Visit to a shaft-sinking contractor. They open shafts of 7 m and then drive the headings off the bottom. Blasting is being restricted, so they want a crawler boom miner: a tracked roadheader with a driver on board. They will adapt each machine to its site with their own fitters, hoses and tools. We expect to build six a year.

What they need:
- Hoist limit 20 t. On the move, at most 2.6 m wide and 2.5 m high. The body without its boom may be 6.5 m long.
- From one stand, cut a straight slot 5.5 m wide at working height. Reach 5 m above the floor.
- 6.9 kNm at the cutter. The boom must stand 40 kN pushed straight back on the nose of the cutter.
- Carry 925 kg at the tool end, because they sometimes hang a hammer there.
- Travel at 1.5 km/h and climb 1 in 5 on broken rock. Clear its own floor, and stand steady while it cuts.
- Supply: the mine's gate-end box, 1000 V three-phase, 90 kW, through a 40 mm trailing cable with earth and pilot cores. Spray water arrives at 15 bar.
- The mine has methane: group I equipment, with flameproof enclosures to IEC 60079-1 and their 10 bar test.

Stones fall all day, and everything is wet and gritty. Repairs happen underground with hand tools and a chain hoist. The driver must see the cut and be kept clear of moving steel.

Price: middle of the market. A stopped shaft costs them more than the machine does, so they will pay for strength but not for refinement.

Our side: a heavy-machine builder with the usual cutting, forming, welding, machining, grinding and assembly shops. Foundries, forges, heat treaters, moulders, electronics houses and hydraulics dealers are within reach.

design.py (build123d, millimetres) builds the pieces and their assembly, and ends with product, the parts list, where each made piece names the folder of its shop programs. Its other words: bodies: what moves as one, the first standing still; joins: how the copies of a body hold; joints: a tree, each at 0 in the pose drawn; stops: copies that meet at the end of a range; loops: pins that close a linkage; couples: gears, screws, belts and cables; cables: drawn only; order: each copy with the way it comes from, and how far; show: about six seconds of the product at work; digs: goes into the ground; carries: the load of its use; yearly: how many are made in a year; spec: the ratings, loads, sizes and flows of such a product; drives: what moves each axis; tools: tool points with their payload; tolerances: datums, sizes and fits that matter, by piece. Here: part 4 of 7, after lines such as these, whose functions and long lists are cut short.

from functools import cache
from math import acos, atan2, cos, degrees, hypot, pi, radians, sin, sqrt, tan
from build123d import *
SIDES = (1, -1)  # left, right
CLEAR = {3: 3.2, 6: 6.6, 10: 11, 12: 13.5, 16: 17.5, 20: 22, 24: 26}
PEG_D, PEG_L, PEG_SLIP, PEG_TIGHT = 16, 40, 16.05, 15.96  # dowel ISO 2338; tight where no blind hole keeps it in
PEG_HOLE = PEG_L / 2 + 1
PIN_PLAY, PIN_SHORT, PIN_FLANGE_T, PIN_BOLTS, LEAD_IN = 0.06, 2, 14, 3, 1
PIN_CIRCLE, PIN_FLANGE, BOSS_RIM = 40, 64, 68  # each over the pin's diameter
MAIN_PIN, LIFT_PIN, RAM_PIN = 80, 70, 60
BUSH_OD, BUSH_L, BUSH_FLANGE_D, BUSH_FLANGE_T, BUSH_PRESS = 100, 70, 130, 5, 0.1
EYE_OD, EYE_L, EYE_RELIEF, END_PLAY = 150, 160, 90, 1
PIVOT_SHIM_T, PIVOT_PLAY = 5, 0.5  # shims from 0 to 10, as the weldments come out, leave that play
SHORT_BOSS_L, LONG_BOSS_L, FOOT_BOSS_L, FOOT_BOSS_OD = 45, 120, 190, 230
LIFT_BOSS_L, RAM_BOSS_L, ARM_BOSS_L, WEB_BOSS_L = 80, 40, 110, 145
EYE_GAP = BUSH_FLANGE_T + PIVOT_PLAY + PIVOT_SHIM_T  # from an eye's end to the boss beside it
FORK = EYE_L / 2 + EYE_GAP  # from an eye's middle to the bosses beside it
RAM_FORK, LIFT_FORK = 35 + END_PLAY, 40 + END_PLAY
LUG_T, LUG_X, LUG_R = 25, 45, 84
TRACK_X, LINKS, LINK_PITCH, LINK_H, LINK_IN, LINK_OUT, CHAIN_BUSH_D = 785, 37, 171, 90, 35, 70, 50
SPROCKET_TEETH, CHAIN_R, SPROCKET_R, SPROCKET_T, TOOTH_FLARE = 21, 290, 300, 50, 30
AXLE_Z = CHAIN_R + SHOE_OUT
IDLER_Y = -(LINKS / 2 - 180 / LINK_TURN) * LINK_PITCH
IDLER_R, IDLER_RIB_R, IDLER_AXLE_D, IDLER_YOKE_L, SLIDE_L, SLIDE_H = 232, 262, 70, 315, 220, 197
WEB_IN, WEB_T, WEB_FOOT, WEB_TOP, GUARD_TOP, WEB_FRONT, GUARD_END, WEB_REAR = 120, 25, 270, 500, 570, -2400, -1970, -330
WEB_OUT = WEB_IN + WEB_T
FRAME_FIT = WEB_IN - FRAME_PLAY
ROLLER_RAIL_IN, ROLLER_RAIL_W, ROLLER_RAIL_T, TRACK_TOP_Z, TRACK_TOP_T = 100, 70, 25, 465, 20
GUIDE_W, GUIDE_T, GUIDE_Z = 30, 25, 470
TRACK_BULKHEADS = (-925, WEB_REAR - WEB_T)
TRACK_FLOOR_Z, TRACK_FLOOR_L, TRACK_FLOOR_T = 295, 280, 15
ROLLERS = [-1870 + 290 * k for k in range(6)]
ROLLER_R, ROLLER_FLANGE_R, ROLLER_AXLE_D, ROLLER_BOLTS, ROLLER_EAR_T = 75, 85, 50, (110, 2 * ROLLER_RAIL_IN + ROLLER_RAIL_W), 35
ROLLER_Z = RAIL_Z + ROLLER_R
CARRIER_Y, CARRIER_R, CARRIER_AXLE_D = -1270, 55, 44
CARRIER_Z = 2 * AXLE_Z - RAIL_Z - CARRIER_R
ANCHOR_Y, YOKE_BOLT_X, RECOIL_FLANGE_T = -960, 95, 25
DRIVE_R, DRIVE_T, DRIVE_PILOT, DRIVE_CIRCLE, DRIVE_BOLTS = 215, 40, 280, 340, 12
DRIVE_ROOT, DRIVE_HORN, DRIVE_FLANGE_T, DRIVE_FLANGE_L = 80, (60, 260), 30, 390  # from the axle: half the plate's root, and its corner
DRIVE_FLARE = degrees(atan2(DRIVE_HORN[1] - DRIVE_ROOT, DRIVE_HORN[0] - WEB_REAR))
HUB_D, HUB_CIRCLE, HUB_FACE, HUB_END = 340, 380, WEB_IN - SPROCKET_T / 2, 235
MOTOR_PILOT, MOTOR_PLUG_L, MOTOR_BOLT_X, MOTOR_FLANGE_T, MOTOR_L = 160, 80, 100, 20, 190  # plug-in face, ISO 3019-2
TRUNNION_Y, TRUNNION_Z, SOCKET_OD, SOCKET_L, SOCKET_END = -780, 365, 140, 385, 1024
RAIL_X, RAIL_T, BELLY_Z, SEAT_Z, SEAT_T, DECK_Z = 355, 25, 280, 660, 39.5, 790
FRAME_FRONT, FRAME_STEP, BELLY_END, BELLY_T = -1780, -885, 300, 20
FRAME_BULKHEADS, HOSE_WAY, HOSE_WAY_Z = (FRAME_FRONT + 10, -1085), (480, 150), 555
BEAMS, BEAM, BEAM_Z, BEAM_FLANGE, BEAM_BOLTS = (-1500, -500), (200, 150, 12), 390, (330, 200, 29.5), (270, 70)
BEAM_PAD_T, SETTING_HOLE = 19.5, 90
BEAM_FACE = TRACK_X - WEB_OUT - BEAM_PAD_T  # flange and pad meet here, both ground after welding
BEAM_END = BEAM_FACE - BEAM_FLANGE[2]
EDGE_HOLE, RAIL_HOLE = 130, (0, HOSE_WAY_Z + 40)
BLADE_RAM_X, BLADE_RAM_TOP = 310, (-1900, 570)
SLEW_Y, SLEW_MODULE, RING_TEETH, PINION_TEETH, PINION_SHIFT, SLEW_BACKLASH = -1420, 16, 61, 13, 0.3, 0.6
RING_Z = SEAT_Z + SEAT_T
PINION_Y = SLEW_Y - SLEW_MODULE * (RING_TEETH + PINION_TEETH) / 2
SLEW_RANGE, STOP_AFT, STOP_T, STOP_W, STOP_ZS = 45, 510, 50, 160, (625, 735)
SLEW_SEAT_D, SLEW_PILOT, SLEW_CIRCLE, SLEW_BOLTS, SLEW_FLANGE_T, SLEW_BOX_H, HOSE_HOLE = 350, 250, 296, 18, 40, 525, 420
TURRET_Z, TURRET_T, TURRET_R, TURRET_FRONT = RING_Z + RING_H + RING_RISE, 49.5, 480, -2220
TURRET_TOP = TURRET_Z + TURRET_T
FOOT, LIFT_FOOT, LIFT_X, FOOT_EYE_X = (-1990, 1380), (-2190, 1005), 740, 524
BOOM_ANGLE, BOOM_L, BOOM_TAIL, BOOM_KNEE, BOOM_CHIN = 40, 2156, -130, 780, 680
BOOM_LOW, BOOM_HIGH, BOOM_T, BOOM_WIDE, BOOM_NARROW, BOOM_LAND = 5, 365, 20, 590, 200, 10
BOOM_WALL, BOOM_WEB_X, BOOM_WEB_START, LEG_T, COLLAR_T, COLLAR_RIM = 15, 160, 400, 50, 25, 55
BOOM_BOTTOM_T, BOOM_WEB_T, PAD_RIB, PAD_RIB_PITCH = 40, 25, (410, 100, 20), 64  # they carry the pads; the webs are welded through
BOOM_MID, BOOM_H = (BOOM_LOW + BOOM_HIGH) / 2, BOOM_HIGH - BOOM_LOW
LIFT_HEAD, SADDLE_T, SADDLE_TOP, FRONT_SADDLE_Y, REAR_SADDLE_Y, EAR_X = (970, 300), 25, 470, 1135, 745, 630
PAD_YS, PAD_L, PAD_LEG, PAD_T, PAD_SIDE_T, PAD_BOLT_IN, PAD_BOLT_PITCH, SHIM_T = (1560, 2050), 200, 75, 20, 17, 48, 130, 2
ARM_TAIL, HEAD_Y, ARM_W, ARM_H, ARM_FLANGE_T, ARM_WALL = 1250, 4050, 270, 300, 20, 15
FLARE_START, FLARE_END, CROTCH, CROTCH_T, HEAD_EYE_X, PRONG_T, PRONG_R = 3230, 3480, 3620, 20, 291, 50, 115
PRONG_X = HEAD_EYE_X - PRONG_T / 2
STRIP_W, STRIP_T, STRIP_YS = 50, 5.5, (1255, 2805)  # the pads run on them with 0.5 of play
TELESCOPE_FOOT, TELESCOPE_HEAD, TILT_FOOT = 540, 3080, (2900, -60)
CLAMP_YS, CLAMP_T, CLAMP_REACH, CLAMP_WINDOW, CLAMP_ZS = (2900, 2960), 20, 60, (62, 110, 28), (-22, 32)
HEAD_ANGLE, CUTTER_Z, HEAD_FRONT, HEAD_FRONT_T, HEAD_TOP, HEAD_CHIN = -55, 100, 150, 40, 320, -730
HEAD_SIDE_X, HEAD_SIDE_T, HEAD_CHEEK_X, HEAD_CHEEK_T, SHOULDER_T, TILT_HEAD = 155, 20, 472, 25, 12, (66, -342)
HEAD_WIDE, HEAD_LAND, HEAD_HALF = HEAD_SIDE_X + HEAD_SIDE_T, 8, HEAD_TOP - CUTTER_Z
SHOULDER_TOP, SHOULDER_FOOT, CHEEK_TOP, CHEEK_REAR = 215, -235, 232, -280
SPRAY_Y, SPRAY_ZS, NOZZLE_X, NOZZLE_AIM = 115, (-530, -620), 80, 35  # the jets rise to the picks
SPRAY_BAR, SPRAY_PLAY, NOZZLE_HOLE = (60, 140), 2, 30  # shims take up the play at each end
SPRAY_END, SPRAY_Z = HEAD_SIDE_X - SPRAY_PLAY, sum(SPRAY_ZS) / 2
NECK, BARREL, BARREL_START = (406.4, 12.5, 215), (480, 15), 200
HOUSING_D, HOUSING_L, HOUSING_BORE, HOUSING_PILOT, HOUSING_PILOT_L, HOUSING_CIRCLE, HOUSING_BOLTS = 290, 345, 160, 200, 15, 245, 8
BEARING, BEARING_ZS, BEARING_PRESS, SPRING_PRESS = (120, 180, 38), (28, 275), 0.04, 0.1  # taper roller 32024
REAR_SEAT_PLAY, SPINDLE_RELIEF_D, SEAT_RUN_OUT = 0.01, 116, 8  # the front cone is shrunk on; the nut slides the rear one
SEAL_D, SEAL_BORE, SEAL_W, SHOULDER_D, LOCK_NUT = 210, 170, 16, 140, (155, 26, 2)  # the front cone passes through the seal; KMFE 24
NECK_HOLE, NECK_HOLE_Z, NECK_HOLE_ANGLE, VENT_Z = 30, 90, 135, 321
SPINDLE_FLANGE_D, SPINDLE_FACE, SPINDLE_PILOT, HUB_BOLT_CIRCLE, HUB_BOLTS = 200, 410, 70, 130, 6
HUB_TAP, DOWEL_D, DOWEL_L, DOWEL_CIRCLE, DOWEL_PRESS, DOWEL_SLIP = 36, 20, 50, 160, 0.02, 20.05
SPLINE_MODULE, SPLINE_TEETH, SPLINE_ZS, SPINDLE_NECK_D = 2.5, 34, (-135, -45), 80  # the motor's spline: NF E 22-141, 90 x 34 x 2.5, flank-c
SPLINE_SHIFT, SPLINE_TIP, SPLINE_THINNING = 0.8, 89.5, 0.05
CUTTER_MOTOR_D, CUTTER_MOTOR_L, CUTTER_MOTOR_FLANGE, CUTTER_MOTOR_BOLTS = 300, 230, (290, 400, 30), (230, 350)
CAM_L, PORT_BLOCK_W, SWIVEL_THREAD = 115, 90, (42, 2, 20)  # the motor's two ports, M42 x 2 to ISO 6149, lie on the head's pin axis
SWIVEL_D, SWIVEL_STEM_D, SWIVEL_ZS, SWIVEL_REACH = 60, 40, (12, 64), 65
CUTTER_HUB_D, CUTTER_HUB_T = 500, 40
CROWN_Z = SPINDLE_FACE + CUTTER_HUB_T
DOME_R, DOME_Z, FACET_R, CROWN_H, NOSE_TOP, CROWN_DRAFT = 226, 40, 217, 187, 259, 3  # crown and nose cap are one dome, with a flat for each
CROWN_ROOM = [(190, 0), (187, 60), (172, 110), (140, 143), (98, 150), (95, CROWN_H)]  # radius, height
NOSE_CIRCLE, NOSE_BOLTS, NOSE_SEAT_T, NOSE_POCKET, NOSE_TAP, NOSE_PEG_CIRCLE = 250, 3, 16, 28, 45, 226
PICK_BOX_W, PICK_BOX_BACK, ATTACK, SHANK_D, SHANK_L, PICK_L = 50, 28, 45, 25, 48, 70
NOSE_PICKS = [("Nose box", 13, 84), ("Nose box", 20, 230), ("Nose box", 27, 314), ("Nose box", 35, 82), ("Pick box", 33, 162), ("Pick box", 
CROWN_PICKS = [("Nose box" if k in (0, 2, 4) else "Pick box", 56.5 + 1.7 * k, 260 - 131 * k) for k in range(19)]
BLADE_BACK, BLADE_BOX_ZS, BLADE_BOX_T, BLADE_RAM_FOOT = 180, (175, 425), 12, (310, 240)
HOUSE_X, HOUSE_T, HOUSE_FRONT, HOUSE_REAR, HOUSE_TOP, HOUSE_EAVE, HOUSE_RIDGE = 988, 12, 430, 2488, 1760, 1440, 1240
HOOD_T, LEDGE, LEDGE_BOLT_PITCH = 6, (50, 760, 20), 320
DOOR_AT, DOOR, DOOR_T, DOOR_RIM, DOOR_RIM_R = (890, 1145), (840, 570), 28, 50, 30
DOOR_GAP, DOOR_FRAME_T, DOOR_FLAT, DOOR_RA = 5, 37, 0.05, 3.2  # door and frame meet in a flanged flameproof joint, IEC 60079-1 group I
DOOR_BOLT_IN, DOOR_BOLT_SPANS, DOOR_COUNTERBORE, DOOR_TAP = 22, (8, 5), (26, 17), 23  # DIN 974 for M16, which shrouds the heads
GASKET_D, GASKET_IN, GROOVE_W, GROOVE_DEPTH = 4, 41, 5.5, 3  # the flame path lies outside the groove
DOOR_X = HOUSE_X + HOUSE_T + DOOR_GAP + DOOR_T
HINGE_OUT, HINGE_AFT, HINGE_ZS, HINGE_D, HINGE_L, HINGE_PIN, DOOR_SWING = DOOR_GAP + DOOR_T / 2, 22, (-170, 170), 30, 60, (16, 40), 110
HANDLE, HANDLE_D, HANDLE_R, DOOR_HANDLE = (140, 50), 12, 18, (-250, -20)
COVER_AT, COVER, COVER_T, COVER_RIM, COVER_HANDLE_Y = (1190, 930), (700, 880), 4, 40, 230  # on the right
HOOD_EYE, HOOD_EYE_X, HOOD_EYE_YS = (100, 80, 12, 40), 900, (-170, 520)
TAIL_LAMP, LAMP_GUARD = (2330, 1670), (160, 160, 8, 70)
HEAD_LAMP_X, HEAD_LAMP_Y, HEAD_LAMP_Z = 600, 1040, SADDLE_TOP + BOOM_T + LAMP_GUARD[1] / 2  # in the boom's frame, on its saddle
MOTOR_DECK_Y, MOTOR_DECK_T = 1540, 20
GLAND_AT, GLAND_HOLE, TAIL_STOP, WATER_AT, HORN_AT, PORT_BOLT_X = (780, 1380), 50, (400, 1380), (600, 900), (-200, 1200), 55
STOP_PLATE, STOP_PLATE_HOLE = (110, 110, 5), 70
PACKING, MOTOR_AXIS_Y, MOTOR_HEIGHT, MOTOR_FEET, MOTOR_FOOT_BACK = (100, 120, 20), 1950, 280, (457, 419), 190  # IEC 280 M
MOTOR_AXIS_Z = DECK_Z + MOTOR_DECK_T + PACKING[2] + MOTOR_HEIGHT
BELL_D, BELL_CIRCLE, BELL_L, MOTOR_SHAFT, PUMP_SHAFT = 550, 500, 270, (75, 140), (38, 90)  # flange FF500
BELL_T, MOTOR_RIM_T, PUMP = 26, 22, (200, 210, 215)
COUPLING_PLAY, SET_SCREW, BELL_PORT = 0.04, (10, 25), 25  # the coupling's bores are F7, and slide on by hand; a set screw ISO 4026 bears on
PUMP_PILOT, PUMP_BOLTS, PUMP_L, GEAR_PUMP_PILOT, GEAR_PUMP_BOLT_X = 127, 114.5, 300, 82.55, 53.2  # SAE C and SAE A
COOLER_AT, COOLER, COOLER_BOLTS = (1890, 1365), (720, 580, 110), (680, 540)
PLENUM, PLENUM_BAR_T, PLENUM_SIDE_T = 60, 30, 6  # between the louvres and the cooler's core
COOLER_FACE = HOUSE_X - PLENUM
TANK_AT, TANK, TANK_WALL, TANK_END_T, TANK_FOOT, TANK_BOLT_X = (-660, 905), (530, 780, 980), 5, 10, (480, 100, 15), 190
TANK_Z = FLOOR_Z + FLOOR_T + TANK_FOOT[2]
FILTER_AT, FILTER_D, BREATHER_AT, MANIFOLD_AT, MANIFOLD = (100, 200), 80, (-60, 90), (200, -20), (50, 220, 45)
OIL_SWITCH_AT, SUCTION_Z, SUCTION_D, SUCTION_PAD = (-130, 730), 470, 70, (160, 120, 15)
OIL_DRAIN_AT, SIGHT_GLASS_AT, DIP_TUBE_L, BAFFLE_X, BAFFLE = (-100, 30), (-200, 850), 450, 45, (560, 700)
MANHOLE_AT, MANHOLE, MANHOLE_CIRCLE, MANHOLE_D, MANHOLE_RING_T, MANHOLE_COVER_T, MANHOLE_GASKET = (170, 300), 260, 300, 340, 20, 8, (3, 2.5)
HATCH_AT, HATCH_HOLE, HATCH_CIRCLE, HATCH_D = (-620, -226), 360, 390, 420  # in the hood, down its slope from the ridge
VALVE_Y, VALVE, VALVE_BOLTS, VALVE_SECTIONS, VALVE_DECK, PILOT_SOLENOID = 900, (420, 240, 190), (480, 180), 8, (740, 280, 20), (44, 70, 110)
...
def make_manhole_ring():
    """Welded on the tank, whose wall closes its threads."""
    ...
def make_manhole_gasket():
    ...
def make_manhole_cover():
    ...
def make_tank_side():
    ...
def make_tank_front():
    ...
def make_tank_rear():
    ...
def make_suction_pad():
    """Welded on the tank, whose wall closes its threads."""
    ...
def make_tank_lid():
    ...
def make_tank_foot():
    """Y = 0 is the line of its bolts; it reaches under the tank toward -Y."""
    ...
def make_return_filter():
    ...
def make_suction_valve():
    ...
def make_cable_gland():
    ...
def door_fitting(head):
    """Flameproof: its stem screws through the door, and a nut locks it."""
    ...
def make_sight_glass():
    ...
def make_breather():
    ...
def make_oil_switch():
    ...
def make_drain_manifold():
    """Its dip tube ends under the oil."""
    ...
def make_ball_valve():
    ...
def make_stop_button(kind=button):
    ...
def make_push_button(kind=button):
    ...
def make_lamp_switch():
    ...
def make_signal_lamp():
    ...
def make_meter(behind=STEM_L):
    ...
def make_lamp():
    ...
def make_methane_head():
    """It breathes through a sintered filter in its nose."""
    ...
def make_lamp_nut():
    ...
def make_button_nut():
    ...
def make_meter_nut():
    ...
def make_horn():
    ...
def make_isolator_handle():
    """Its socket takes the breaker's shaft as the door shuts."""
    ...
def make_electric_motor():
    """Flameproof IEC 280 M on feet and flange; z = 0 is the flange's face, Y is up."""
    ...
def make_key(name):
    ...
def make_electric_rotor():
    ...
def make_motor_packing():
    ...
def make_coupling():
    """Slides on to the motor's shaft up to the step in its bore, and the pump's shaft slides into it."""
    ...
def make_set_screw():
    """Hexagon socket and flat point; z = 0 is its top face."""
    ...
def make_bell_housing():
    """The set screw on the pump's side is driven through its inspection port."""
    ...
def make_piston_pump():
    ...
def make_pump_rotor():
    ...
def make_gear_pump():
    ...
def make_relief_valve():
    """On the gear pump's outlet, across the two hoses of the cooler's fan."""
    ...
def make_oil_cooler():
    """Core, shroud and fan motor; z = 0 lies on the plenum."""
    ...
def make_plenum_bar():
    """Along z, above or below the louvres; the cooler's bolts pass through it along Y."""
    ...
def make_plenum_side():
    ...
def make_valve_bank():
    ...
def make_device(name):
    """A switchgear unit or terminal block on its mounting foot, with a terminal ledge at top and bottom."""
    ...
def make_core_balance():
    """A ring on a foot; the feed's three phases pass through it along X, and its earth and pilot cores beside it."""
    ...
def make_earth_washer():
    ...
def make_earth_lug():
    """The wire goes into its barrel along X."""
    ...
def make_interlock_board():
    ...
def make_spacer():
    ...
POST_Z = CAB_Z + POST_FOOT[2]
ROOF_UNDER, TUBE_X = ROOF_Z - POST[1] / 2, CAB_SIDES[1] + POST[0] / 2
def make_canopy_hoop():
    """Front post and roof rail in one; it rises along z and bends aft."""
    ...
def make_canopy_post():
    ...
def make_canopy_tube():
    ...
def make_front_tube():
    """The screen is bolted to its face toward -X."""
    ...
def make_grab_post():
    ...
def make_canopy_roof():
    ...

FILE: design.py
@cache
def make_head_chin():
    """Goes on below the front plate; the spray nozzles look through it."""
    with BuildPart() as part:
        with BuildSketch():
            outline(mirrored([(HEAD_WIDE + HEAD_LAND, HEAD_CHIN - CUTTER_Z), (HEAD_WIDE + HEAD_LAND, -HEAD_HALF)]))
            holes(NOZZLE_HOLE, [(s * NOZZLE_X, SPRAY_Z - CUTTER_Z) for s in SIDES])
        extrude(amount=HEAD_FRONT_T)
    return part.part


@cache
def make_head_side():
    with BuildPart() as part:
        with BuildSketch():
            outline([(HEAD_FRONT, HEAD_CHIN), (HEAD_FRONT, HEAD_TOP), (-160, HEAD_TOP, 30), (-260, 150, 60), (-260, -100, 60), (-40, -430, 60), (-200, HEAD_CHIN, 20)])
            weld_hole(MAIN_PIN + BOSS_RIM, (0, 0))
            weld_hole(RAM_PIN + BOSS_RIM, TILT_HEAD)
            holes(CLEAR[16], [(SPRAY_Y, z) for z in SPRAY_ZS])
        extrude(amount=HEAD_SIDE_T)
    return part.part


@cache
def make_head_lug():
    """On the chin; it holds the tilt ram's pin beside the eye."""
    z = TILT_HEAD[1]
    with BuildPart() as part:
        with BuildSketch():
            hull([(*TILT_HEAD, LUG_R), (HEAD_FRONT, z - 110, 0), (HEAD_FRONT, z + 150, 0)])
            weld_hole(RAM_PIN + BOSS_RIM, TILT_HEAD)
        extrude(amount=LUG_T)
    return part.part


@cache
def make_head_top():
    return plate(2 * HEAD_SIDE_X, 2 * HEAD_FRONT - 20, SHOULDER_T)


@cache
def make_head_shoulder():
    """Wraps the arm's prong."""
    with BuildPart() as part:
        with BuildSketch(Plane.YZ):
            folded([(HEAD_FRONT - 90, SHOULDER_FOOT), (HEAD_FRONT, -110), (HEAD_FRONT, 110), (HEAD_FRONT - 75, SHOULDER_TOP)], SHOULDER_T, 100)
        extrude(amount=(HEAD_CHEEK_X - HEAD_WIDE) / 2, both=True)
    return part.part


def head_cheek(foot):
    with BuildPart() as part:
        with BuildSketch():
            outline([(HEAD_FRONT + HEAD_LAND, 120, 100), (HEAD_FRONT - 72, CHEEK_TOP, 30), (CHEEK_REAR, CHEEK_TOP + 20, 30), *foot])
            weld_hole(MAIN_PIN + BOSS_RIM, (0, 0))
        extrude(amount=HEAD_CHEEK_T)
    return part.part


@cache
def make_long_cheek():
    """On the left, where it guards the hoses."""
    return head_cheek([(-260, -250, 400), (-120, -760, 60), (HEAD_FRONT + HEAD_LAND, -800, 60)])


@cache
def make_short_cheek():
    """On the right; the tilt ram's pin goes in under it."""
    return head_cheek([(-260, SHOULDER_FOOT - 20, 100), (HEAD_FRONT + HEAD_LAND, SHOULDER_FOOT - 20, 60)])


@cache
def make_head_neck():
    """A grease gun reaches the spindle's nipple through its hole."""
    with BuildPart() as part:
        add(round_tube(*NECK))
        with Locations(on_cutter(NECK[0], NECK_HOLE_Z)):
            Hole(NECK_HOLE / 2, 2 * NECK[1])
    return part.part


@cache
def make_spray_bar():
    """Lies between the head's sides along z; its ball nozzles look out of the chin toward +X, and are aimed up."""
    reach = HEAD_FRONT - SPRAY_Y
    balls = [Pos(reach + HEAD_FRONT_T + 4, 0, s * NOZZLE_X) for s in SIDES]
    with BuildPart() as part:
        Box(*SPRAY_BAR, 2 * SPRAY_END)
        with Locations(*[ball * Rot(0, 90, 0) for ball in balls]):
            Cylinder(10, reach + HEAD_FRONT_T, align=UNDER)
            Sphere(12)
        with Locations(*[ball * Rot(0, 0, NOZZLE_AIM) * Rot(0, 90, 0) for ball in balls]):
            Cylinder(3.5, 15, align=ON)
        tapped(16, 26, SPRAY_THREADS)
    return part.part


@cache
def make_spray_shim():
    """Its thickness is chosen to suit the head as welded and painted."""
    return plate(*SPRAY_BAR, SPRAY_PLAY, CLEAR[16], SPRAY_HOLES)


# ---------------------------------------------------------------- Cutter

BEARING_ENDS = (BEARING_ZS[0] + BEARING[2], BEARING_ZS[1] + BEARING[2])


@cache
def make_spindle_housing():
    """Grease comes in between its two bearings, and leaves by a relief valve behind the seal."""
    seat, bore, r, seal = (BEARING[1] - BEARING_PRESS) / 2, HOUSING_BORE / 2, HOUSING_D / 2, HOUSING_L - SEAL_W
    with BuildPart() as part:
        turned([(seat + LEAD_IN, -HOUSING_PILOT_L), (HOUSING_PILOT / 2 - 0.05 - LEAD_IN, -HOUSING_PILOT_L), (HOUSING_PILOT / 2 - 0.05, LEAD_IN - HOUSING_PILOT_L), (HOUSING_PILOT / 2 - 0.05, 0), (r, 0), (r, HOUSING_L),
                (SEAL_D / 2 + LEAD_IN, HOUSING_L), (SEAL_D / 2, HOUSING_L - LEAD_IN), (SEAL_D / 2, seal), (seat, seal), (seat, BEARING_ZS[1]), (bore, BEARING_ZS[1]),
                (bore, BEARING_ENDS[0]), (seat, BEARING_ENDS[0]), (seat, LEAD_IN - HOUSING_PILOT_L)])
        tapped(20, 38, on_level(0, HOUSING_HOLES, True))
        for place in (HOUSING_NIPPLE, HOUSING_VENT):
            grease_way(place, r)
    return part.part

@cache
def make_spindle():
    r, flange, pilot = (BEARING[0] + BEARING_PRESS) / 2, HOUSING_L + SEAL_W, SPINDLE_PILOT / 2 - 0.03
    rear, relief = (BEARING[0] - REAR_SEAT_PLAY) / 2, SPINDLE_RELIEF_D / 2
    with BuildPart() as part:
        turned([(0, SPLINE_ZS[1]), (SPINDLE_NECK_D / 2, SPLINE_ZS[1]), (SPINDLE_NECK_D / 2, 0), (rear, 0), (rear, BEARING_ENDS[0]),
                (relief, BEARING_ENDS[0] + SEAT_RUN_OUT), (relief, BEARING_ZS[1] - SEAT_RUN_OUT), (r, BEARING_ZS[1]), (r, BEARING_ENDS[1]),
                (SHOULDER_D / 2, BEARING_ENDS[1]), (SHOULDER_D / 2, HOUSING_L - SEAL_W), (SEAL_BORE / 2, HOUSING_L - 1), (SEAL_BORE / 2, flange),
                (SPINDLE_FLANGE_D / 2, flange), (SPINDLE_FLANGE_D / 2, SPINDLE_FACE), (pilot, SPINDLE_FACE), (pilot, SPINDLE_FACE + 19), (pilot - LEAD_IN, SPINDLE_FACE + 20), (0, SPINDLE_FACE + 20)])
        with BuildSketch(Plane.YX.reverse().offset(SPLINE_ZS[0])):
            teeth(SPLINE_MODULE, SPLINE_TEETH, SPLINE_THINNING, SPLINE_SHIFT, SPLINE_TIP)
        extrude(amount=SPLINE_ZS[1] - SPLINE_ZS[0])
        tapped(24, HUB_TAP, on_level(SPINDLE_FACE, CUTTER_HUB_HOLES))
        with Locations(*on_level(SPINDLE_FACE, DOWEL_HOLES)):
            Hole(DOWEL_D / 2, DOWEL_L / 2 + LEAD_IN)
    return part.part


@cache
def make_hard_dowel():
    with BuildPart() as part:
        Cylinder((DOWEL_D + DOWEL_PRESS) / 2, DOWEL_L)
        chamfer(part.edges().filter_by(GeomType.CIRCLE), 2)
    return part.part


CONE_RACE = [(71, 0), (79, BEARING[2])]  # the rollers' track


@cache
def make_bearing_cup():
    """The thick side is z = 0."""
    with BuildPart() as part:
        turned([*shifted(CONE_RACE, (4.05, 0)), (BEARING[1] / 2, BEARING[2]), (BEARING[1] / 2, 0)])
    return part.part


@cache
def make_bearing_cone():
    with BuildPart() as part:
        turned([(BEARING[0] / 2, 0), *shifted(CONE_RACE, (4, 0)), (BEARING[0] / 2, BEARING[2])])
    return part.part


@cache
def make_seal_seat():
    return round_tube(SEAL_D + SPRING_PRESS, 18, SEAL_W)


@cache
def make_seal_ring():
    return round_tube(SEAL_D - 10, (SEAL_D - 10 - SEAL_BORE + SPRING_PRESS) / 2, SEAL_W - 0.05)


@cache
def make_lock_nut():
    d, h, _ = LOCK_NUT
    with BuildPart() as part:
        with BuildSketch():
            Circle(d / 2)
            Circle(BEARING[0] / 2, mode=CUT)
            with PolarLocations(d / 2, 4):
                Rectangle(10, 12, mode=CUT)
        extrude(amount=h)
    return part.part


@cache
def make_cutter_motor():
    """Radial piston motor; z = 0 is its flange's face, the body lies below, and behind that the port block."""
    w, h, t = CUTTER_MOTOR_FLANGE
    r, ports = CUTTER_MOTOR_D / 2, CUTTER_Z + SWIVEL_D / 2 + 5
    with BuildPart() as part:
        with BuildSketch():
            RectangleRounded(w, h, 25)
            holes(CLEAR[20], CUTTER_MOTOR_HOLES)
        extrude(amount=-t)
        turned([(0, -CAM_L), (r, -CAM_L), (r, -t - 5), (r - 10, 1 - t), (HOUSING_PILOT / 2 - 0.05, 1 - t), (HOUSING_PILOT / 2 - 0.05, 10), (0, 10)])
        with BuildSketch(Plane.YZ):
            outline([(-75, -CAM_L), (-75, -CUTTER_MOTOR_L, 20), (50, -CUTTER_MOTOR_L, 30), (ports, -HEAD_FRONT - 25, 30), (ports, -CAM_L)])
        extrude(amount=PORT_BLOCK_W / 2, both=True)
        with BuildSketch(Plane.XZ):
            outline([(0, 10 - CAM_L), (110, 10 - CAM_L), (110, -t), (60.05, -t), (60.05, 10), (0, 10)])
        revolve(axis=Axis.Z, mode=CUT)
        with Locations(*SWIVEL_SEATS):
            Hole(SWIVEL_THREAD[0] / 2, SWIVEL_THREAD[2] + 4)
    return part.part


@cache
def make_cutter_rotor():
    back, front = 10.1 - CAM_L, -CUTTER_MOTOR_FLANGE[2] - 0.1
    with BuildPart() as part:
        turned([(0, back), (109.5, back), (109.5, front), (60, front), (60, 0), (0, 0)])
        with BuildSketch(Plane.YX.reverse()):
            teeth(SPLINE_MODULE, SPLINE_TEETH, -SPLINE_THINNING, SPLINE_SHIFT, SPLINE_TIP + 0.4 * SPLINE_MODULE)  # the hub to NF E 22-141
            Circle(SPLINE_MODULE * SPLINE_TEETH / 2)
        extrude(amount=-100, mode=CUT)
    return part.part


@cache
def make_swivel_stem():
    """Screwed into the motor's port; it turns with the head."""
    (d, _, length), (low, high), r = SWIVEL_THREAD, SWIVEL_ZS, SWIVEL_STEM_D / 2
    with BuildPart() as part:
        turned([(0, -length), (d / 2, -length), (d / 2, 0), (r, 0), (r, high), (r + 5, high), (r + 5, high + 4), (0, high + 4)])
        with BuildSketch():
            RegularPolygon(25, 6, major_radius=False)
        extrude(amount=low)
    return part.part


@cache
def make_swivel_elbow():
    """Runs on the stem and keeps its place to the arm, so that its hose does not bend as the head tilts. The hose leaves toward -X."""
    with BuildPart() as part:
        Cylinder(SWIVEL_D / 2, SWIVEL_ZS[1] - SWIVEL_ZS[0] - 0.2)
        with Locations(Rot(0, 90, 0)):
            Cylinder(HOSE_D / 2, SWIVEL_REACH, align=UNDER)
        Hole(SWIVEL_STEM_D / 2 + 0.05)
    return part.part


@cache
def make_cutter_hub():
    with BuildPart() as part:
        add(bolt_ring(CUTTER_HUB_D, SPINDLE_PILOT, CUTTER_HUB_T, CLEAR[24], CUTTER_HUB_HOLES))
        with Locations(*on_level(0, DOWEL_HOLES, True)):
            Hole(DOWEL_SLIP / 2, DOWEL_L / 2 + LEAD_IN)
    return part.part


@cache
def make_cutter_barrel():
    return round_tube(*BARREL, SPINDLE_FACE - BARREL_START)


def dome(low, high):
    """The slice of the faceted dome between two heights."""
    r, z = polar(DOME_R, CROWN_DRAFT)
    with BuildPart() as part:
        with BuildSketch(Plane.XZ):
            with BuildLine():
                Polyline((0, DOME_Z + DOME_R), (0, 0), (r + (DOME_Z + z) * tan(radians(CROWN_DRAFT)), 0), (r, DOME_Z + z))
                CenterArc((0, DOME_Z), DOME_R, CROWN_DRAFT, 90 - CROWN_DRAFT)
            make_face()
        revolve(axis=Axis.Z)
        with Locations(*[facet(lean, turn) for _, lean, turn in CROWN_PICKS + NOSE_PICKS]):
            Box(DOME_R, DOME_R, DOME_R - FACET_R + 5, align=ON, mode=CUT)
        with Locations((0, 0, low)):
            Box(3 * DOME_R, 3 * DOME_R, high - low, align=ON, mode=Mode.INTERSECT)
    return part.part


@cache
def make_crown():
    """Cast shell; the hub's bolts are reached through its mouth."""
    with BuildPart() as part:
        add(dome(0, CROWN_H))
        with BuildSketch(Plane.XZ):
            outline([(0, 0), *CROWN_ROOM, (0, CROWN_H)])
        revolve(axis=Axis.Z, mode=CUT)
        with Locations(*on_level(CROWN_H, NOSE_HOLES)):
            Hole(16 / 2, NOSE_TAP)
        with Locations(*on_level(CROWN_H, NOSE_PEGS)):
            Hole(PEG_D / 2, PEG_HOLE)
    return part.part


@cache
def make_nose_cap():
    """The dome's cast top; its screws lie sunk, out of the rock's way, and two dowels carry the torque."""
    with BuildPart() as part:
        add(dome(CROWN_H, NOSE_TOP))
        with Locations(*on_level(CROWN_H + NOSE_SEAT_T, NOSE_HOLES)):
            Cylinder(NOSE_POCKET / 2, DOME_R, align=ON, mode=CUT)
            Hole(CLEAR[16] / 2)
        with Locations(*on_level(CROWN_H, NOSE_PEGS, True)):
            Hole(PEG_SLIP / 2, PEG_HOLE)
    return part.part


@cache
def make_pick_box(name):
    """Square bar with a mitred foot. The bore goes across it, so that a drift reaches the shank from behind and fines fall out."""
    with BuildPart() as part:
        with Locations((-PICK_BOX_BACK, 0)):
            Box(4 * PICK_BOX_W, PICK_BOX_W, PICK_BOX_W, align=(Align.MIN, Align.CENTER, Align.MAX))
        split(bisect_by=box_foot(name))
        Hole(SHANK_D / 2)
    return part.part


@cache
def make_pick():
    """With a groove for a puller above its collar."""
    sleeve = (SHANK_D + SPRING_PRESS) / 2
    with BuildPart() as part:
        turned([(0, -SHANK_L), (sleeve - 2, -SHANK_L), (sleeve, 4 - SHANK_L), (sleeve, 0), (24, 0), (24, 6), (18, 6), (18, 14), (22, 14), (22, 19), (10, PICK_L - 16), (7, PICK_L - 8), (0, PICK_L)])
    return part.part


# ---------------------------------------------------------------- Where the copies stand

def opposite(place, span):
    """The far end of a pivot whose near face is the place."""
    return place * Pos(0, 0, -span) * Rot(180, 0, 0)


def ram_places(foot, head, hand=1):
    return [Location(Plane(end, x_dir=(hand, 0, 0), z_dir=head - foot)) for end in (foot, head)]


RAM_SPAN, LIFT_SPAN, MAIN_SPAN = 2 * (RAM_FORK + RAM_BOSS_L), 2 * (LIFT_FORK + LIFT_BOSS_L), 2 * FORK + SHORT_BOSS_L + LONG_BOSS_L
WEB_SPAN, ARM_SPAN, TRUNNION_SPAN = 2 * (RAM_FORK + WEB_BOSS_L), 2 * (RAM_FORK + ARM_BOSS_L), SOCKET_L + BUSH_FLANGE_T + PIVOT_PLAY + EYE_GAP + LONG_BOSS_L

# The outer face of each pin
TRUNNION_PINS = [side(SOCKET_END + EYE_GAP + LONG_BOSS_L, *TRUNNION, s) for s in SIDES]
FOOT_PINS = [CHASSIS * side(FOOT_EYE_X + FORK + SHORT_BOSS_L, *FOOT, s) for s in SIDES]
HEAD_PINS = [HEAD * side(HEAD_EYE_X + FORK + LONG_BOSS_L, 0, 0, s) for s in SIDES]
LIFT_PINS = [frame * side(LIFT_X + LIFT_SPAN / 2, *at, s) for frame, at in ((CHASSIS, LIFT_FOOT), (BOOM, LIFT_HEAD)) for s in SIDES]
RAM_PINS = [frame * side(BLADE_RAM_X + RAM_SPAN / 2, *at, s) for frame, at in ((CHASSIS, BLADE_RAM_TOP), (Pos(), BLADE_RAM_FOOT)) for s in SIDES] + [BOOM * side(RAM_SPAN / 2, *TILT_FOOT)]
WEB_PINS = [BOOM * side(WEB_SPAN / 2, TELESCOPE_FOOT, BOOM_MID), HEAD * side(WEB_SPAN / 2, *TILT_HEAD)]
ARM_PINS = [BOOM * side(ARM_SPAN / 2, TELESCOPE_HEAD, BOOM_MID)]
PINS = [(p, d) for places, d in ((TRUNNION_PINS + FOOT_PINS + HEAD_PINS, MAIN_PIN), (LIFT_PINS, LIFT_PIN), (RAM_PINS + WEB_PINS + ARM_PINS, RAM_PIN)) for p in places]
SOCKETS = [CHASSIS * side(SOCKET_END, TRUNNION_Y, TRUNNION_Z, s) * Rot(0, 0, 45 * s) for s in SIDES]
EYES = [BOOM * side(x + EYE_L / 2, y, z, s) * Rot(0, 0, a * s) for x, y, z, a in ((FOOT_EYE_X, 0, 0, 180), (HEAD_EYE_X, HEAD_Y, BOOM_MID, -90)) for s in SIDES]
PRONGS = [BOOM * p for p in both(PRONG_X, PRONG_T, HEAD_Y, BOOM_MID)]
PADS = [BOOM * Pos(0, y, BOOM_MID) * Rot(0, a, 0) * Rot(0, 0, b) * Pos(SHIM_T - BOOM_WEB_X, 0, 2 * SHIM_T - BOOM_H / 2) for y in PAD_YS for a in (0, 180) for b in (0, 180)]
PAD_SEATS = [opposite(p, t + 2 * SHIM_T) for k, t in ((0, BOOM_BOTTOM_T), (2, BOOM_T)) for p in PADS[k:k + 2] + PADS[k + 4:k + 6]]  # outside the boom: four below, four on top
NIPPLES = [p * seat for places, seat in ((SOCKETS, eye_nipple(SOCKET_OD)), (EYES[:2], eye_nipple(EYE_OD)), (PRONGS, PRONG_NIPPLE), (PADS, PAD_NIPPLE), ([CUTTER], HOUSING_NIPPLE)) for p in places]
BUSHES = [q for places, length in ((SOCKETS, SOCKET_L), (EYES, EYE_L)) for p in places for q in (p, opposite(p, length))]
PIVOT_SHIMS = [p * Pos(0, 0, BUSH_FLANGE_T + PIVOT_PLAY) for p in SOCKETS + BUSHES[2 * len(SOCKETS):]]

BLADE_RAMS = [ram_places(Vector(s * BLADE_RAM_X, *BLADE_RAM_FOOT), spot(CHASSIS, s * BLADE_RAM_X, *BLADE_RAM_TOP), -1) for s in SIDES]
LIFT_RAMS = [ram_places(spot(CHASSIS, s * LIFT_X, *LIFT_FOOT), spot(BOOM, -s * LIFT_X, *LIFT_HEAD), -1) for s in SIDES]
TELESCOPE_RAM = ram_places(spot(BOOM, 0, TELESCOPE_FOOT, BOOM_MID), spot(BOOM, 0, TELESCOPE_HEAD, BOOM_MID))
TILT_RAM = ram_places(spot(BOOM, 0, *TILT_FOOT), spot(HEAD, 0, *TILT_HEAD))

ROLLER_PLACES = [track * side(0, y, ROLLER_Z) for track in TRACKS for y in ROLLERS]
CARRIERS = [track * side(0, CARRIER_Y, CARRIER_Z) for track in TRACKS]
IDLERS = [track * side(0, IDLER_Y, AXLE_Z) for track in TRACKS]
RECOILS = [track * Pos(0, IDLER_Y + IDLER_YOKE_L, AXLE_Z) * Rot(-90, 0, 0) for track in TRACKS]
BEAM_FACES = [CHASSIS * side(BEAM_FACE, y, BEAM_Z, s) for s in SIDES for y in BEAMS]
DRIVE_FLANGES = [t * Pos(0, WEB_REAR, AXLE_Z + k * DRIVE_ROOT) * Rot(k * DRIVE_FLARE, 0, 0) * Pos(0, DRIVE_FLANGE_T * tan(radians(DRIVE_FLARE)), k * DRIVE_FLANGE_T / 2)
                 * Rot(0, a, 0) * Pos(-WEB_IN, 0, -DRIVE_FLANGE_T / 2) for t, a in zip(TRACKS, (0, 180)) for k in SIDES]
SLEW = CHASSIS * Pos(0, SLEW_Y, 0)
SLEW_DRIVE = CHASSIS * Pos(0, PINION_Y, TURRET_TOP)
MOTORS = [drive * Pos(0, 0, -DRIVE_T) for drive in DRIVES] + [SLEW_DRIVE * Pos(0, 0, SLEW_BOX_H) * Rot(180, 0, 0)]
STRIPS = [BOOM * Pos(0, sum(STRIP_YS) / 2, BOOM_MID) * Rot(0, a, 0) * Rot(0, 0, b) * face
          for face in (Pos((ARM_W - STRIP_W) / 2, 0, ARM_H / 2), Location((ARM_W / 2, 0, (ARM_H - STRIP_W) / 2), (0, 90, 0))) for a, b in ((0, 0), (0, 180), (180, 180), (180, 0))]
BOOM_MOUTH = BOOM * Pos(0, BOOM_L + COLLAR_T, BOOM_MID) * Rot(-90, 0, 0)
CLAMPS = [BOOM * Pos(0, y, BOOM_MID) * Rot(0, a, 0) * across(0, CLAMP_T, ARM_W / 2) for y in CLAMP_YS for a in (0, 180)]
DOME = CUTTER * Pos(0, 0, CROWN_Z)
LACING = CROWN_PICKS + NOSE_PICKS
PICK_PLACES = [DOME * facet(lean, turn) * Location(box_foot(box)).inverse() for box, lean, turn in LACING]
HEAD_FACE = HEAD * Pos(0, HEAD_FRONT, CUTTER_Z) * Rot(0, 0, 180) * Rot(90, 0, 0)
CUTTER_MOTOR = CUTTER * Pos(0, 0, -HEAD_FRONT_T)
BEARINGS = [opposite(CUTTER, -BEARING_ENDS[0]), CUTTER * Pos(0, 0, BEARING_ZS[1])]  # back to back
POWER = CHASSIS * side(0, MOTOR_AXIS_Y, MOTOR_AXIS_Z)
PLENUM_PLACE = CHASSIS * Pos(HOUSE_X - PLENUM / 2, *COOLER_AT)
FAN_VALVE = POWER * Pos(0, 0, BELL_L + PUMP_L) * GEAR_PUMP_OUTLET
TANK_PLACE = CHASSIS * Pos(*TANK_AT, TANK_Z)
TANK_LID = TANK_PLACE * Pos(0, 0, TANK[2] + TANK_END_T)
SUCTION, OIL_SWITCH, OIL_DRAIN, SIGHT_GLASS = [TANK_PLACE * Pos(x, TANK[1] / 2 + out, z) * Rot(-90, 0, 0)
                                               for x, z, out in ((0, SUCTION_Z, SUCTION_PAD[2]), (*OIL_SWITCH_AT, 0), (*OIL_DRAIN_AT, 0), (*SIGHT_GLASS_AT, 0))]
MANHOLE_FACE = TANK_PLACE * side(TANK[0] / 2 + MANHOLE_RING_T, *MANHOLE_AT, -1)
HATCH = CHASSIS * HOOD_FRONT * Pos(*HATCH_AT)
TAIL = [CHASSIS * Pos(x, HOUSE_REAR + HOUSE_T, z) * Rot(-90, 0, 0) for x, z in (GLAND_AT, TAIL_STOP, WATER_AT)]
PORTS = [TANK_LID * Pos(*FILTER_AT), SUCTION, TAIL[0]]
PANEL = CHASSIS * side(CABINET_BACK, *DOOR_AT)
DOOR_FACE, DOOR_SEAT = [CHASSIS * side(x, *DOOR_AT) for x in (DOOR_X, DOOR_X - DOOR_T)]
HINGES = [CHASSIS * Pos(HOUSE_X + HOUSE_T + HINGE_OUT, DOOR_AT[0] + DOOR[0] / 2 + HINGE_AFT, DOOR_AT[1] + z) for z in HINGE_ZS]
COVER_SEAT = CHASSIS * side(HOUSE_X + HOUSE_T, *COVER_AT, -1) * Rot(0, 0, 180)
HANDLES = [DOOR_FACE * Pos(*DOOR_HANDLE), *[COVER_SEAT * Pos(s * COVER_HANDLE_Y, 0, COVER_T) for s in SIDES], *[CHASSIS * lid * Pos(0, 0, COVER_T) for lid in LIDS]]
BONDS = [opposite(DOOR_FACE * Pos(*DOOR_EARTH), DOOR_T) * Rot(0, 0, 90), PANEL * Pos(*PANEL_EARTH)]
GLAND_PLACES = {name: [CHASSIS * Pos(CABINET_X + x, DOOR_AT[0] + CABINET[1] / 2 + CABINET_T, DOOR_AT[1] + z) * Rot(-90, 0, 0) for x, z in points] for name, points in CABINET_ENTRIES.items()}
FRAME_WAYS = [*[CHASSIS * side(RAIL_X + RAIL_T, *RAIL_HOLE, s) for s in SIDES], CHASSIS * Pos(*PILOT_HOLE, CAB_Z)]
CONSOLE = CHASSIS * Pos(0, 0, CONSOLE_TOP)
SCREEN_SEATS = [CHASSIS * across(SCREEN_Y - SCREEN_T, 0, 0, z) for z in (SCREEN_FOOT, ROOF_Z)]
LAMPS = [*[CHASSIS * side(HOUSE_X + HOUSE_T, *TAIL_LAMP, s) for s in SIDES], *[BOOM * Pos(s * HEAD_LAMP_X, HEAD_LAMP_Y, HEAD_LAMP_Z) * Rot(90, 180, 0) for s in SIDES]]
METHANE_HEAD = BOOM * Pos(0, HEAD_LAMP_Y, HEAD_LAMP_Z) * Rot(90, 180, 0)  # between the boom's lamps, in a guard like theirs
GUARDS = [*LAMPS, METHANE_HEAD]
STOPS = [TAIL[1] * Pos(0, 0, STOP_PLATE[2]), CONSOLE * Pos(*CAB_STOP)]
BUTTON_NUTS = [*[opposite(DOOR_FACE * Pos(*p), DOOR_T) for p in DOOR_STEMS], opposite(TAIL[1], 0),
               *[opposite(CONSOLE * Pos(*p), CONSOLE_T) for p in (CAB_STOP, *CAB_BUTTONS.values())]]
METER_NUTS = [*[opposite(DOOR_FACE * Pos(*p), DOOR_T) for p in DOOR_METERS], opposite(CONSOLE * Pos(*CAB_GAUGE), CONSOLE_T)]
DOWELS = [*[SLEW * Pos(*p, RING_Z) for p in OUTER_RING_PEGS], *[SLEW * Pos(*p, TURRET_Z) for p in INNER_RING_PEGS], *[DOME * Pos(*p, CROWN_H) for p in NOSE_PEGS],
          *[COVER_SEAT * Pos(*p, PEG_L / 2 - HOUSE_T) for p in COVER_PEGS], *[face * Pos(*p, BEAM_PAD_T - PEG_L / 2) for face in BEAM_FACES for p in BEAM_PEGS]]
CAB_MID = sum(CAB_SIDES) / 2

if __name__ == "__main__":
    assembly = Compound(children=[
        *[CHASSIS * side(s * (TRACK_X - WEB_IN - WEB_T / 2) - WEB_T / 2) * make_inner_web() for s in SIDES],  # Inner web
        *[p * Pos(0, 0, -DRIVE_T) * make_drive_plate() for p in DRIVES],  # Drive plate

        *[p * make_drive_flange() for p in DRIVE_FLANGES],  # Drive flange
        *[CHASSIS * p * make_outer_web() for p in both(TRACK_X + WEB_IN, WEB_T)],  # Outer web
        *[t * Pos(s * ROLLER_BOLTS[1] / 2, 0, WEB_FOOT - ROLLER_RAIL_T) * make_roller_rail() for t in TRACKS for s in SIDES],  # Roller rail
        *[t * Pos(0, (GUARD_END + WEB_REAR) / 2, TRACK_TOP_Z) * make_track_frame_top() for t in TRACKS],  # Track frame top
        *[t * Pos(0, TRACK_BULKHEADS[1] - TRACK_FLOOR_L / 2, TRACK_FLOOR_Z) * make_track_frame_floor() for t in TRACKS],  # Track frame floor
        *[t * across(y, WEB_T) * make_track_bulkhead() for t in TRACKS for y in TRACK_BULKHEADS],  # Track bulkhead
        *[t * Pos(s * (WEB_IN - GUIDE_W / 2), (WEB_FRONT + GUARD_END) / 2, GUIDE_Z) * make_idler_guide() for t in TRACKS for s in SIDES],  # Idler guide
        *[p * make_eye(SOCKET_OD, SOCKET_L) for p in SOCKETS],  # Trunnion socket
        *[p * make_roller_axle() for p in ROLLER_PLACES],  # Roller axle
        *[p * make_roller_shell() for p in ROLLER_PLACES],  # Roller shell
        *[b for p in ROLLER_PLACES for b in bolts("Roller bolt", p * Rot(90, 0, 0), corners_of(*ROLLER_BOLTS), ROLLER_Z + ROLLER_EAR_T + ROLLER_RAIL_T - WEB_FOOT)],  # Roller bolt
        *[p * make_carrier_axle() for p in CARRIERS],  # Carrier axle
        *[p * make_carrier_shell() for p in CARRIERS],  # Carrier shell
        *[p * make_idler_yoke() for p in IDLERS],  # Idler yoke
        *[p * make_idler_wheel() for p in IDLERS],  # Idler wheel
        *[p * make_recoil_unit() for p in RECOILS],  # Recoil unit
        *[b for p in RECOILS for b in bolts("Yoke bolt", p, [(s * YOKE_BOLT_X, 0) for s in SIDES], RECOIL_FLANGE_T)],  # Yoke bolt
        *[b for t in TRACKS for s in SIDES for b in bolts("Axle bolt", t * side(WEB_OUT, s=s), [(CARRIER_Y, s * CARRIER_Z), (ANCHOR_Y, s * AXLE_Z)])],  # Axle bolt
        *[t * side(FRAME_FIT, y, z, s) * make_axle_shim() for t in TRACKS for y, z in ((CARRIER_Y, CARRIER_Z), (ANCHOR_Y, AXLE_Z)) for s in SIDES],  # Axle shim
        *[p * make_travel_spindle() for p in DRIVES],  # Travel gearbox spindle
        *[p * make_travel_hub() for p in DRIVES],  # Travel gearbox hub
        *[p * make_travel_sun() for p in MOTORS[:2]],  # Travel gearbox sun
        *[b for p in DRIVES for b in bolts("Gearbox bolt", opposite(p, DRIVE_T), DRIVE_HOLES)],  # Gearbox bolt
        *[t * side(-SPROCKET_T / 2, 0, AXLE_Z) * make_sprocket() for t in TRACKS],  # Sprocket
        *[b for p in DRIVES for b in bolts("Sprocket bolt", p, HUB_HOLES, HUB_FACE + SPROCKET_T)],  # Sprocket bolt
        *[p * make_piston_motor() for p in MOTORS],  # Piston motor
        *[p * make_piston_motor_shaft() for p in MOTORS],  # Piston motor shaft
        *[b for p in MOTORS for b in bolts("Motor bolt", opposite(p, MOTOR_FLANGE_T), MOTOR_HOLES)],  # Motor bolt
        *[t * side(0, 0, AXLE_Z) * make_track() for t in TRACKS],  # Track

        *[CHASSIS * p * make_frame_rail() for p in both(RAIL_X, RAIL_T)],  # Frame rail
        CHASSIS * Pos(0, 0, BELLY_Z - BELLY_T) * make_belly_plate(),  # Belly plate-1
        *[CHASSIS * across(y, RAIL_T) * make_frame_bulkhead() for y in FRAME_BULKHEADS],  # Frame bulkhead
        *[CHASSIS * p * make_frame_lug() for p in both(BLADE_RAM_X - LUG_X - LUG_T, LUG_T)],  # Frame lug
        SLEW * Pos(0, 0, SEAT_Z) * make_ring_seat(),  # Ring seat-1
        SLEW * across(STOP_AFT, STOP_T) * make_slew_stop(),  # Slew stop-1
        *[CHASSIS * side(-BEAM_END, y, BEAM_Z) * make_cross_beam() for y in BEAMS],  # Cross beam
        *[p * Pos(0, 0, -BEAM_FLANGE[2]) * make_beam_flange() for p in BEAM_FACES],  # Beam flange
        *[p * make_beam_pad() for p in BEAM_FACES],  # Beam pad
        *[b for p in BEAM_FACES for b in bolts("Beam bolt", opposite(p, BEAM_FLANGE[2]), BEAM_HOLES)],  # Beam bolt
        CHASSIS * Pos(0, 0, DECK_Z) * make_cab_floor(),  # Cab floor-1
        *[p * make_grommet(EDGE_HOLE, RAIL_T, EDGE_HOLE - 10) for p in FRAME_WAYS],  # Edge grommet

        CHASSIS * make_house_floor(),  # House floor-1
        CHASSIS * side(HOUSE_X) * make_side_wall(),  # Side wall-1
        CHASSIS * side(-HOUSE_X - HOUSE_T) * make_right_wall(),  # Right wall-1
        CHASSIS * across(HOUSE_FRONT, HOUSE_T) * make_front_wall(),  # Front wall-1
        CHASSIS * across(HOUSE_REAR, HOUSE_T) * make_rear_wall(),  # Rear wall-1
        TAIL[1] * make_stop_plate(),  # Stop plate-1
        CHASSIS * Pos(0, VALVE_Y, DECK_Z) * make_valve_deck(),  # Valve deck-1
        CHASSIS * Pos(0, 0, DECK_Z) * make_motor_deck(),  # Motor deck-1
        *[CHASSIS * p * Pos(0, 0, -HOOD_T - LEDGE[2]) * make_ledge() for p in LEDGES],  # Ledge
        CHASSIS * make_hood(),  # Hood-1
        *[CHASSIS * p * side(-HOOD_EYE[2] / 2) * make_hood_eye() for p in HOOD_EYES],  # Hood eye
        *[b for p in LEDGES for b in bolts("Hood bolt", CHASSIS * p, LEDGE_HOLES)],  # Hood bolt
        HATCH * make_hatch(),  # Hatch-1
        *bolts("Hatch screw", HATCH, HATCH_HOLES, HOOD_T),  # Hatch screw
        *[CHASSIS * p * make_hood_lid() for p in LIDS],  # Hood lid
        *[b for p in LIDS for b in bolts("Hatch screw", CHASSIS * p, LID_HOLES, COVER_T)],  # Hatch screw
        *[p * make_lamp_guard() for p in GUARDS],  # Lamp guard
        DOOR_SEAT * make_cabinet_door(),  # Cabinet door-1
        *[p * make_hinge_knuckle() for p in HINGES],  # Hinge knuckle
        *[p * make_hinge_leaf() for p in HINGES],  # Hinge leaf
        *[p * make_handle() for p in HANDLES],  # Handle
        DOOR_SEAT * Pos(0, 0, -DOOR_FRAME_T) * make_door_frame(),  # Door frame-1
        opposite(DOOR_SEAT, -GROOVE_DEPTH) * make_door_gasket(),  # Door gasket-1
        *bolts("Door bolt", DOOR_FACE, DOOR_HOLES, -DOOR_COUNTERBORE[1]),  # Door bolt
        *[p * make_earth_washer() for p in BONDS],  # Earth washer
        *[p * Pos(0, 0, EARTH_WASHER_T) * make_earth_lug() for p in BONDS],  # Earth lug
        *[b for p in BONDS for b in bolts("Earth screw", p, [(0, 0)], EARTH_WASHER_T + EARTH_LUG_T)],  # Earth screw
        COVER_SEAT * make_service_cover(),  # Service cover-1
        *bolts("Cover bolt", COVER_SEAT, COVER_HOLES, COVER_T),  # Cover bolt
        PANEL * Pos(0, 0, -CABINET_BACK_T) * make_cabinet_back(),  # Cabinet back-1
        *[CHASSIS * Pos(CABINET_X, DOOR_AT[0], DOOR_AT[1] + z) * make_cabinet_shell() for z in (CABINET[2] / 2, -CABINET[2] / 2 - CABINET_T)],  # Cabinet shell
        CHASSIS * across(DOOR_AT[0] + CABINET[1] / 2, CABINET_T, CABINET_X, DOOR_AT[1]) * make_cabinet_end(),  # Cabinet end-1
        CHASSIS * across(DOOR_AT[0] - CABINET[1] / 2 - CABINET_T, CABINET_T, CABINET_X, DOOR_AT[1]) * make_cabinet_front(),  # Cabinet front-1
        GLAND_PLACES["Feed gland"][0] * make_gland("Feed gland"),  # Feed gland-1
        *[p * make_gland("Motor gland") for p in (*GLAND_PLACES["Motor gland"], POWER * MOTOR_WAYS["Motor gland"])],  # Motor gland
        *[p * make_gland("Control gland") for p in (*GLAND_PLACES["Control gland"], POWER * MOTOR_WAYS["Control gland"])],  # Control gland

        TANK_PLACE * make_tank_shell(),  # Tank shell-1
        TANK_PLACE * side(TANK[0] / 2 - TANK_WALL, 0, (TANK[2] + TANK_WALL) / 2) * make_tank_side(),  # Tank side-1
        TANK_PLACE * across(-TANK[1] / 2, TANK_END_T, 0, TANK[2] / 2) * make_tank_front(),  # Tank front-1
        TANK_PLACE * across(TANK[1] / 2 - TANK_END_T, TANK_END_T) * make_tank_rear(),  # Tank rear-1
        SUCTION * Pos(0, 0, -SUCTION_PAD[2]) * make_suction_pad(),  # Suction pad-1
        TANK_PLACE * side(BAFFLE_X, (TANK[1] - BAFFLE[0]) / 2 - TANK_END_T, TANK_WALL + BAFFLE[1] / 2) * make_tank_baffle(),  # Tank baffle-1
        MANHOLE_FACE * Pos(0, 0, -MANHOLE_RING_T) * make_manhole_ring(),  # Manhole ring-1
        MANHOLE_FACE * make_manhole_gasket(),  # Manhole gasket-1
        MANHOLE_FACE * Pos(0, 0, MANHOLE_GASKET[1]) * make_manhole_cover(),  # Manhole cover-1
        *bolts("Manhole bolt", MANHOLE_FACE, MANHOLE_HOLES, MANHOLE_GASKET[1] + MANHOLE_COVER_T),  # Manhole bolt
        TANK_LID * Pos(0, 0, -TANK_END_T) * make_tank_lid(),  # Tank lid-1
        *[TANK_PLACE * Rot(0, 0, a) * Pos(0, TANK_HOLES[0][1] - TANK_AT[1], -TANK_FOOT[2]) * make_tank_foot() for a in (0, 180)],  # Tank foot
        PORTS[0] * make_return_filter(),  # Return filter-1
        PORTS[1] * make_suction_valve(),  # Suction valve-1
        PORTS[2] * make_cable_gland(),  # Cable gland-1
        *[b for p in PORTS for b in bolts("Port bolt", p, PORT_HOLES, 15)],  # Port bolt
        TAIL[2] * make_ball_valve(),  # Water valve-1
        OIL_DRAIN * make_ball_valve(),  # Drain valve-1
        SIGHT_GLASS * make_sight_glass(),  # Sight glass-1
        TANK_LID * Pos(*BREATHER_AT) * make_breather(),  # Breather-1
        TANK_LID * Pos(*MANIFOLD_AT) * make_drain_manifold(),  # Drain manifold-1
        OIL_SWITCH * make_oil_switch(),  # Oil switch-1
        CHASSIS * Pos(0, VALVE_Y, VALVE_Z) * make_valve_bank(),  # Valve bank-1
        *bolts("Floor bolt", CHASSIS, TANK_HOLES, TANK_Z),  # Floor bolt
        *bolts("Floor bolt", CHASSIS, VALVE_HOLES, VALVE_Z + TANK_FOOT[2]),  # Floor bolt
        *[CHASSIS * Pos(*p, DECK_Z + MOTOR_DECK_T) * make_motor_packing() for p in FOOT_HOLES],  # Motor packing
        POWER * make_electric_motor(),  # Electric motor-1
        POWER * make_electric_rotor(),  # Electric motor rotor-1
        *bolts("Foot bolt", CHASSIS, FOOT_HOLES, MOTOR_AXIS_Z - MOTOR_HEIGHT + 30),  # Foot bolt
        POWER * Location(key_seat("Motor key")) * make_key("Motor key"),  # Motor key-1
        POWER * Pos(0, 0, BELL_L) * Location(key_seat("Pump key")) * make_key("Pump key"),  # Pump key-1
        POWER * make_coupling(),  # Coupling-1
        *[POWER * p * Pos(0, 0, SET_SCREW[1]) * make_set_screw() for p in SET_SCREWS],  # Set screw
        POWER * make_bell_housing(),  # Bell housing-1
        *bolts("Bell bolt", opposite(POWER, MOTOR_RIM_T), BELL_HOLES),  # Bell bolt
        POWER * Pos(0, 0, BELL_L) * make_piston_pump(),  # Piston pump-1
        POWER * Pos(0, 0, BELL_L) * make_pump_rotor(),  # Piston pump rotor-1
        *bolts("Pump bolt", POWER, PUMP_HOLES, BELL_L + 20),  # Pump bolt
        POWER * Pos(0, 0, BELL_L + PUMP_L) * make_gear_pump(),  # Gear pump-1
        *bolts("Port bolt", POWER, GEAR_PUMP_HOLES, BELL_L + PUMP_L + 13),  # Port bolt
        FAN_VALVE * make_relief_valve(),  # Relief valve-1
        *[PLENUM_PLACE * Pos(0, 0, s * COOLER_BOLTS[1] / 2) * Rot(90, 0, 90) * make_plenum_bar() for s in SIDES],  # Plenum bar
        *[PLENUM_PLACE * across(s * (COOLER[0] / 2 - 8) - PLENUM_SIDE_T / 2, PLENUM_SIDE_T) * make_plenum_side() for s in SIDES],  # Plenum side
        CHASSIS * side(COOLER_FACE, *COOLER_AT) * make_oil_cooler(),  # Oil cooler-1
        *bolts("Cooler bolt", CHASSIS * side(HOUSE_X + HOUSE_T, *COOLER_AT), corners_of(*COOLER_BOLTS)),  # Cooler bolt

        PANEL * Pos(*DEVICES["breaker"][0]) * make_device("breaker"),  # Breaker-1
        PANEL * Pos(*DEVICES["contactor"][0]) * make_device("contactor"),  # Contactor-1
        PANEL * Pos(*DEVICES["relay"][0]) * make_device("relay"),  # Protection relay-1
        PANEL * Pos(*DEVICES["supply"][0]) * make_device("supply"),  # Control supply-1
        PANEL * Pos(*DEVICES["earth"][0]) * make_device("earth"),  # Earth block-1
        PANEL * Pos(*DEVICES["safety"][0]) * make_device("safety"),  # Safety relay-1
        PANEL * Pos(*DEVICES["tilt"][0]) * make_device("tilt"),  # Tilt switch-1
        PANEL * Pos(*DEVICES["diode"][0]) * make_device("diode"),  # Pilot diode-1
        PANEL * Pos(*DEVICES["methane"][0]) * make_device("methane"),  # Methane monitor-1
        PANEL * Pos(*CORE_BALANCE_AT) * make_core_balance(),  # Core balance-1
        *[b for name, (at, _) in DEVICES.items() for b in bolts("Device screw", PANEL * Pos(*at), device_holes(name), DEVICE_FOOT_T)],  # Device screw
        *bolts("Device screw", PANEL * Pos(*CORE_BALANCE_AT), CORE_BALANCE_HOLES, DEVICE_FOOT_T),  # Device screw
        *[PANEL * Pos(*p) * make_spacer() for p in shifted(BOARD_HOLES, BOARD_AT)],  # Spacer
        PANEL * Pos(*BOARD_AT, SPACER_L) * make_interlock_board(),  # Interlock board-1
        *bolts("Board screw", PANEL, shifted(BOARD_HOLES, BOARD_AT), SPACER_L + BOARD[2]),  # Board screw
        DOOR_FACE * Pos(*DEVICES["breaker"][0]) * make_isolator_handle(),  # Isolator handle-1
        *[p * make_stop_button() for p in STOPS],  # Stop button
        *[CONSOLE * Pos(*p) * make_push_button() for p in CAB_BUTTONS.values()],  # Push button
        DOOR_FACE * Pos(*DOOR_STOP) * make_stop_button(door_fitting),  # Door stop button-1
        *[DOOR_FACE * Pos(*p) * make_push_button(door_fitting) for p in DOOR_BUTTONS.values()],  # Door push button
        DOOR_FACE * Pos(*LAMP_SWITCH) * make_lamp_switch(),  # Lamp switch-1
        *[DOOR_FACE * Pos(*p) * make_signal_lamp() for p in DOOR_SIGNALS],  # Signal lamp
        *[p * make_button_nut() for p in BUTTON_NUTS],  # Button nut
        *[DOOR_FACE * Pos(*p) * make_meter(DOOR_STEM_L) for p in DOOR_METERS],  # Meter
        CONSOLE * Pos(*CAB_GAUGE) * make_meter(),  # Pressure gauge-1
        *[p * make_meter_nut() for p in METER_NUTS],  # Meter nut
        *[p * make_lamp() for p in LAMPS],  # Lamp
        *[opposite(p, HOUSE_T) * make_lamp_nut() for p in GUARDS],  # Lamp nut

        METHANE_HEAD * make_methane_head(),  # Methane head-1
        CHASSIS * across(HOUSE_FRONT, 0, *HORN_AT) * make_horn(),  # Horn-1

        *[CHASSIS * Pos(x, POST_FRONT, POST_Z) * make_canopy_hoop() for x in CAB_SIDES],  # Canopy hoop
        *[CHASSIS * Pos(x, POST_REAR, POST_Z) * make_canopy_post() for x in CAB_SIDES],  # Canopy post
        *[CHASSIS * side(TUBE_X, POST_REAR, z) * make_canopy_tube() for z in (ROOF_Z, BACK_RAIL_Z)],  # Canopy tube
        CHASSIS * side(TUBE_X, SCREEN_Y + POST[0] / 2, ROOF_Z) * make_front_tube(),  # Front tube-1
        CHASSIS * Pos(GRAB_X, POST_REAR, BACK_RAIL_Z + POST[1] / 2) * make_grab_post(),  # Grab post-1
        CHASSIS * Pos(CAB_MID, sum(ROOF_YS) / 2, ROOF_Z + POST[1] / 2) * make_canopy_roof(),  # Canopy roof-1
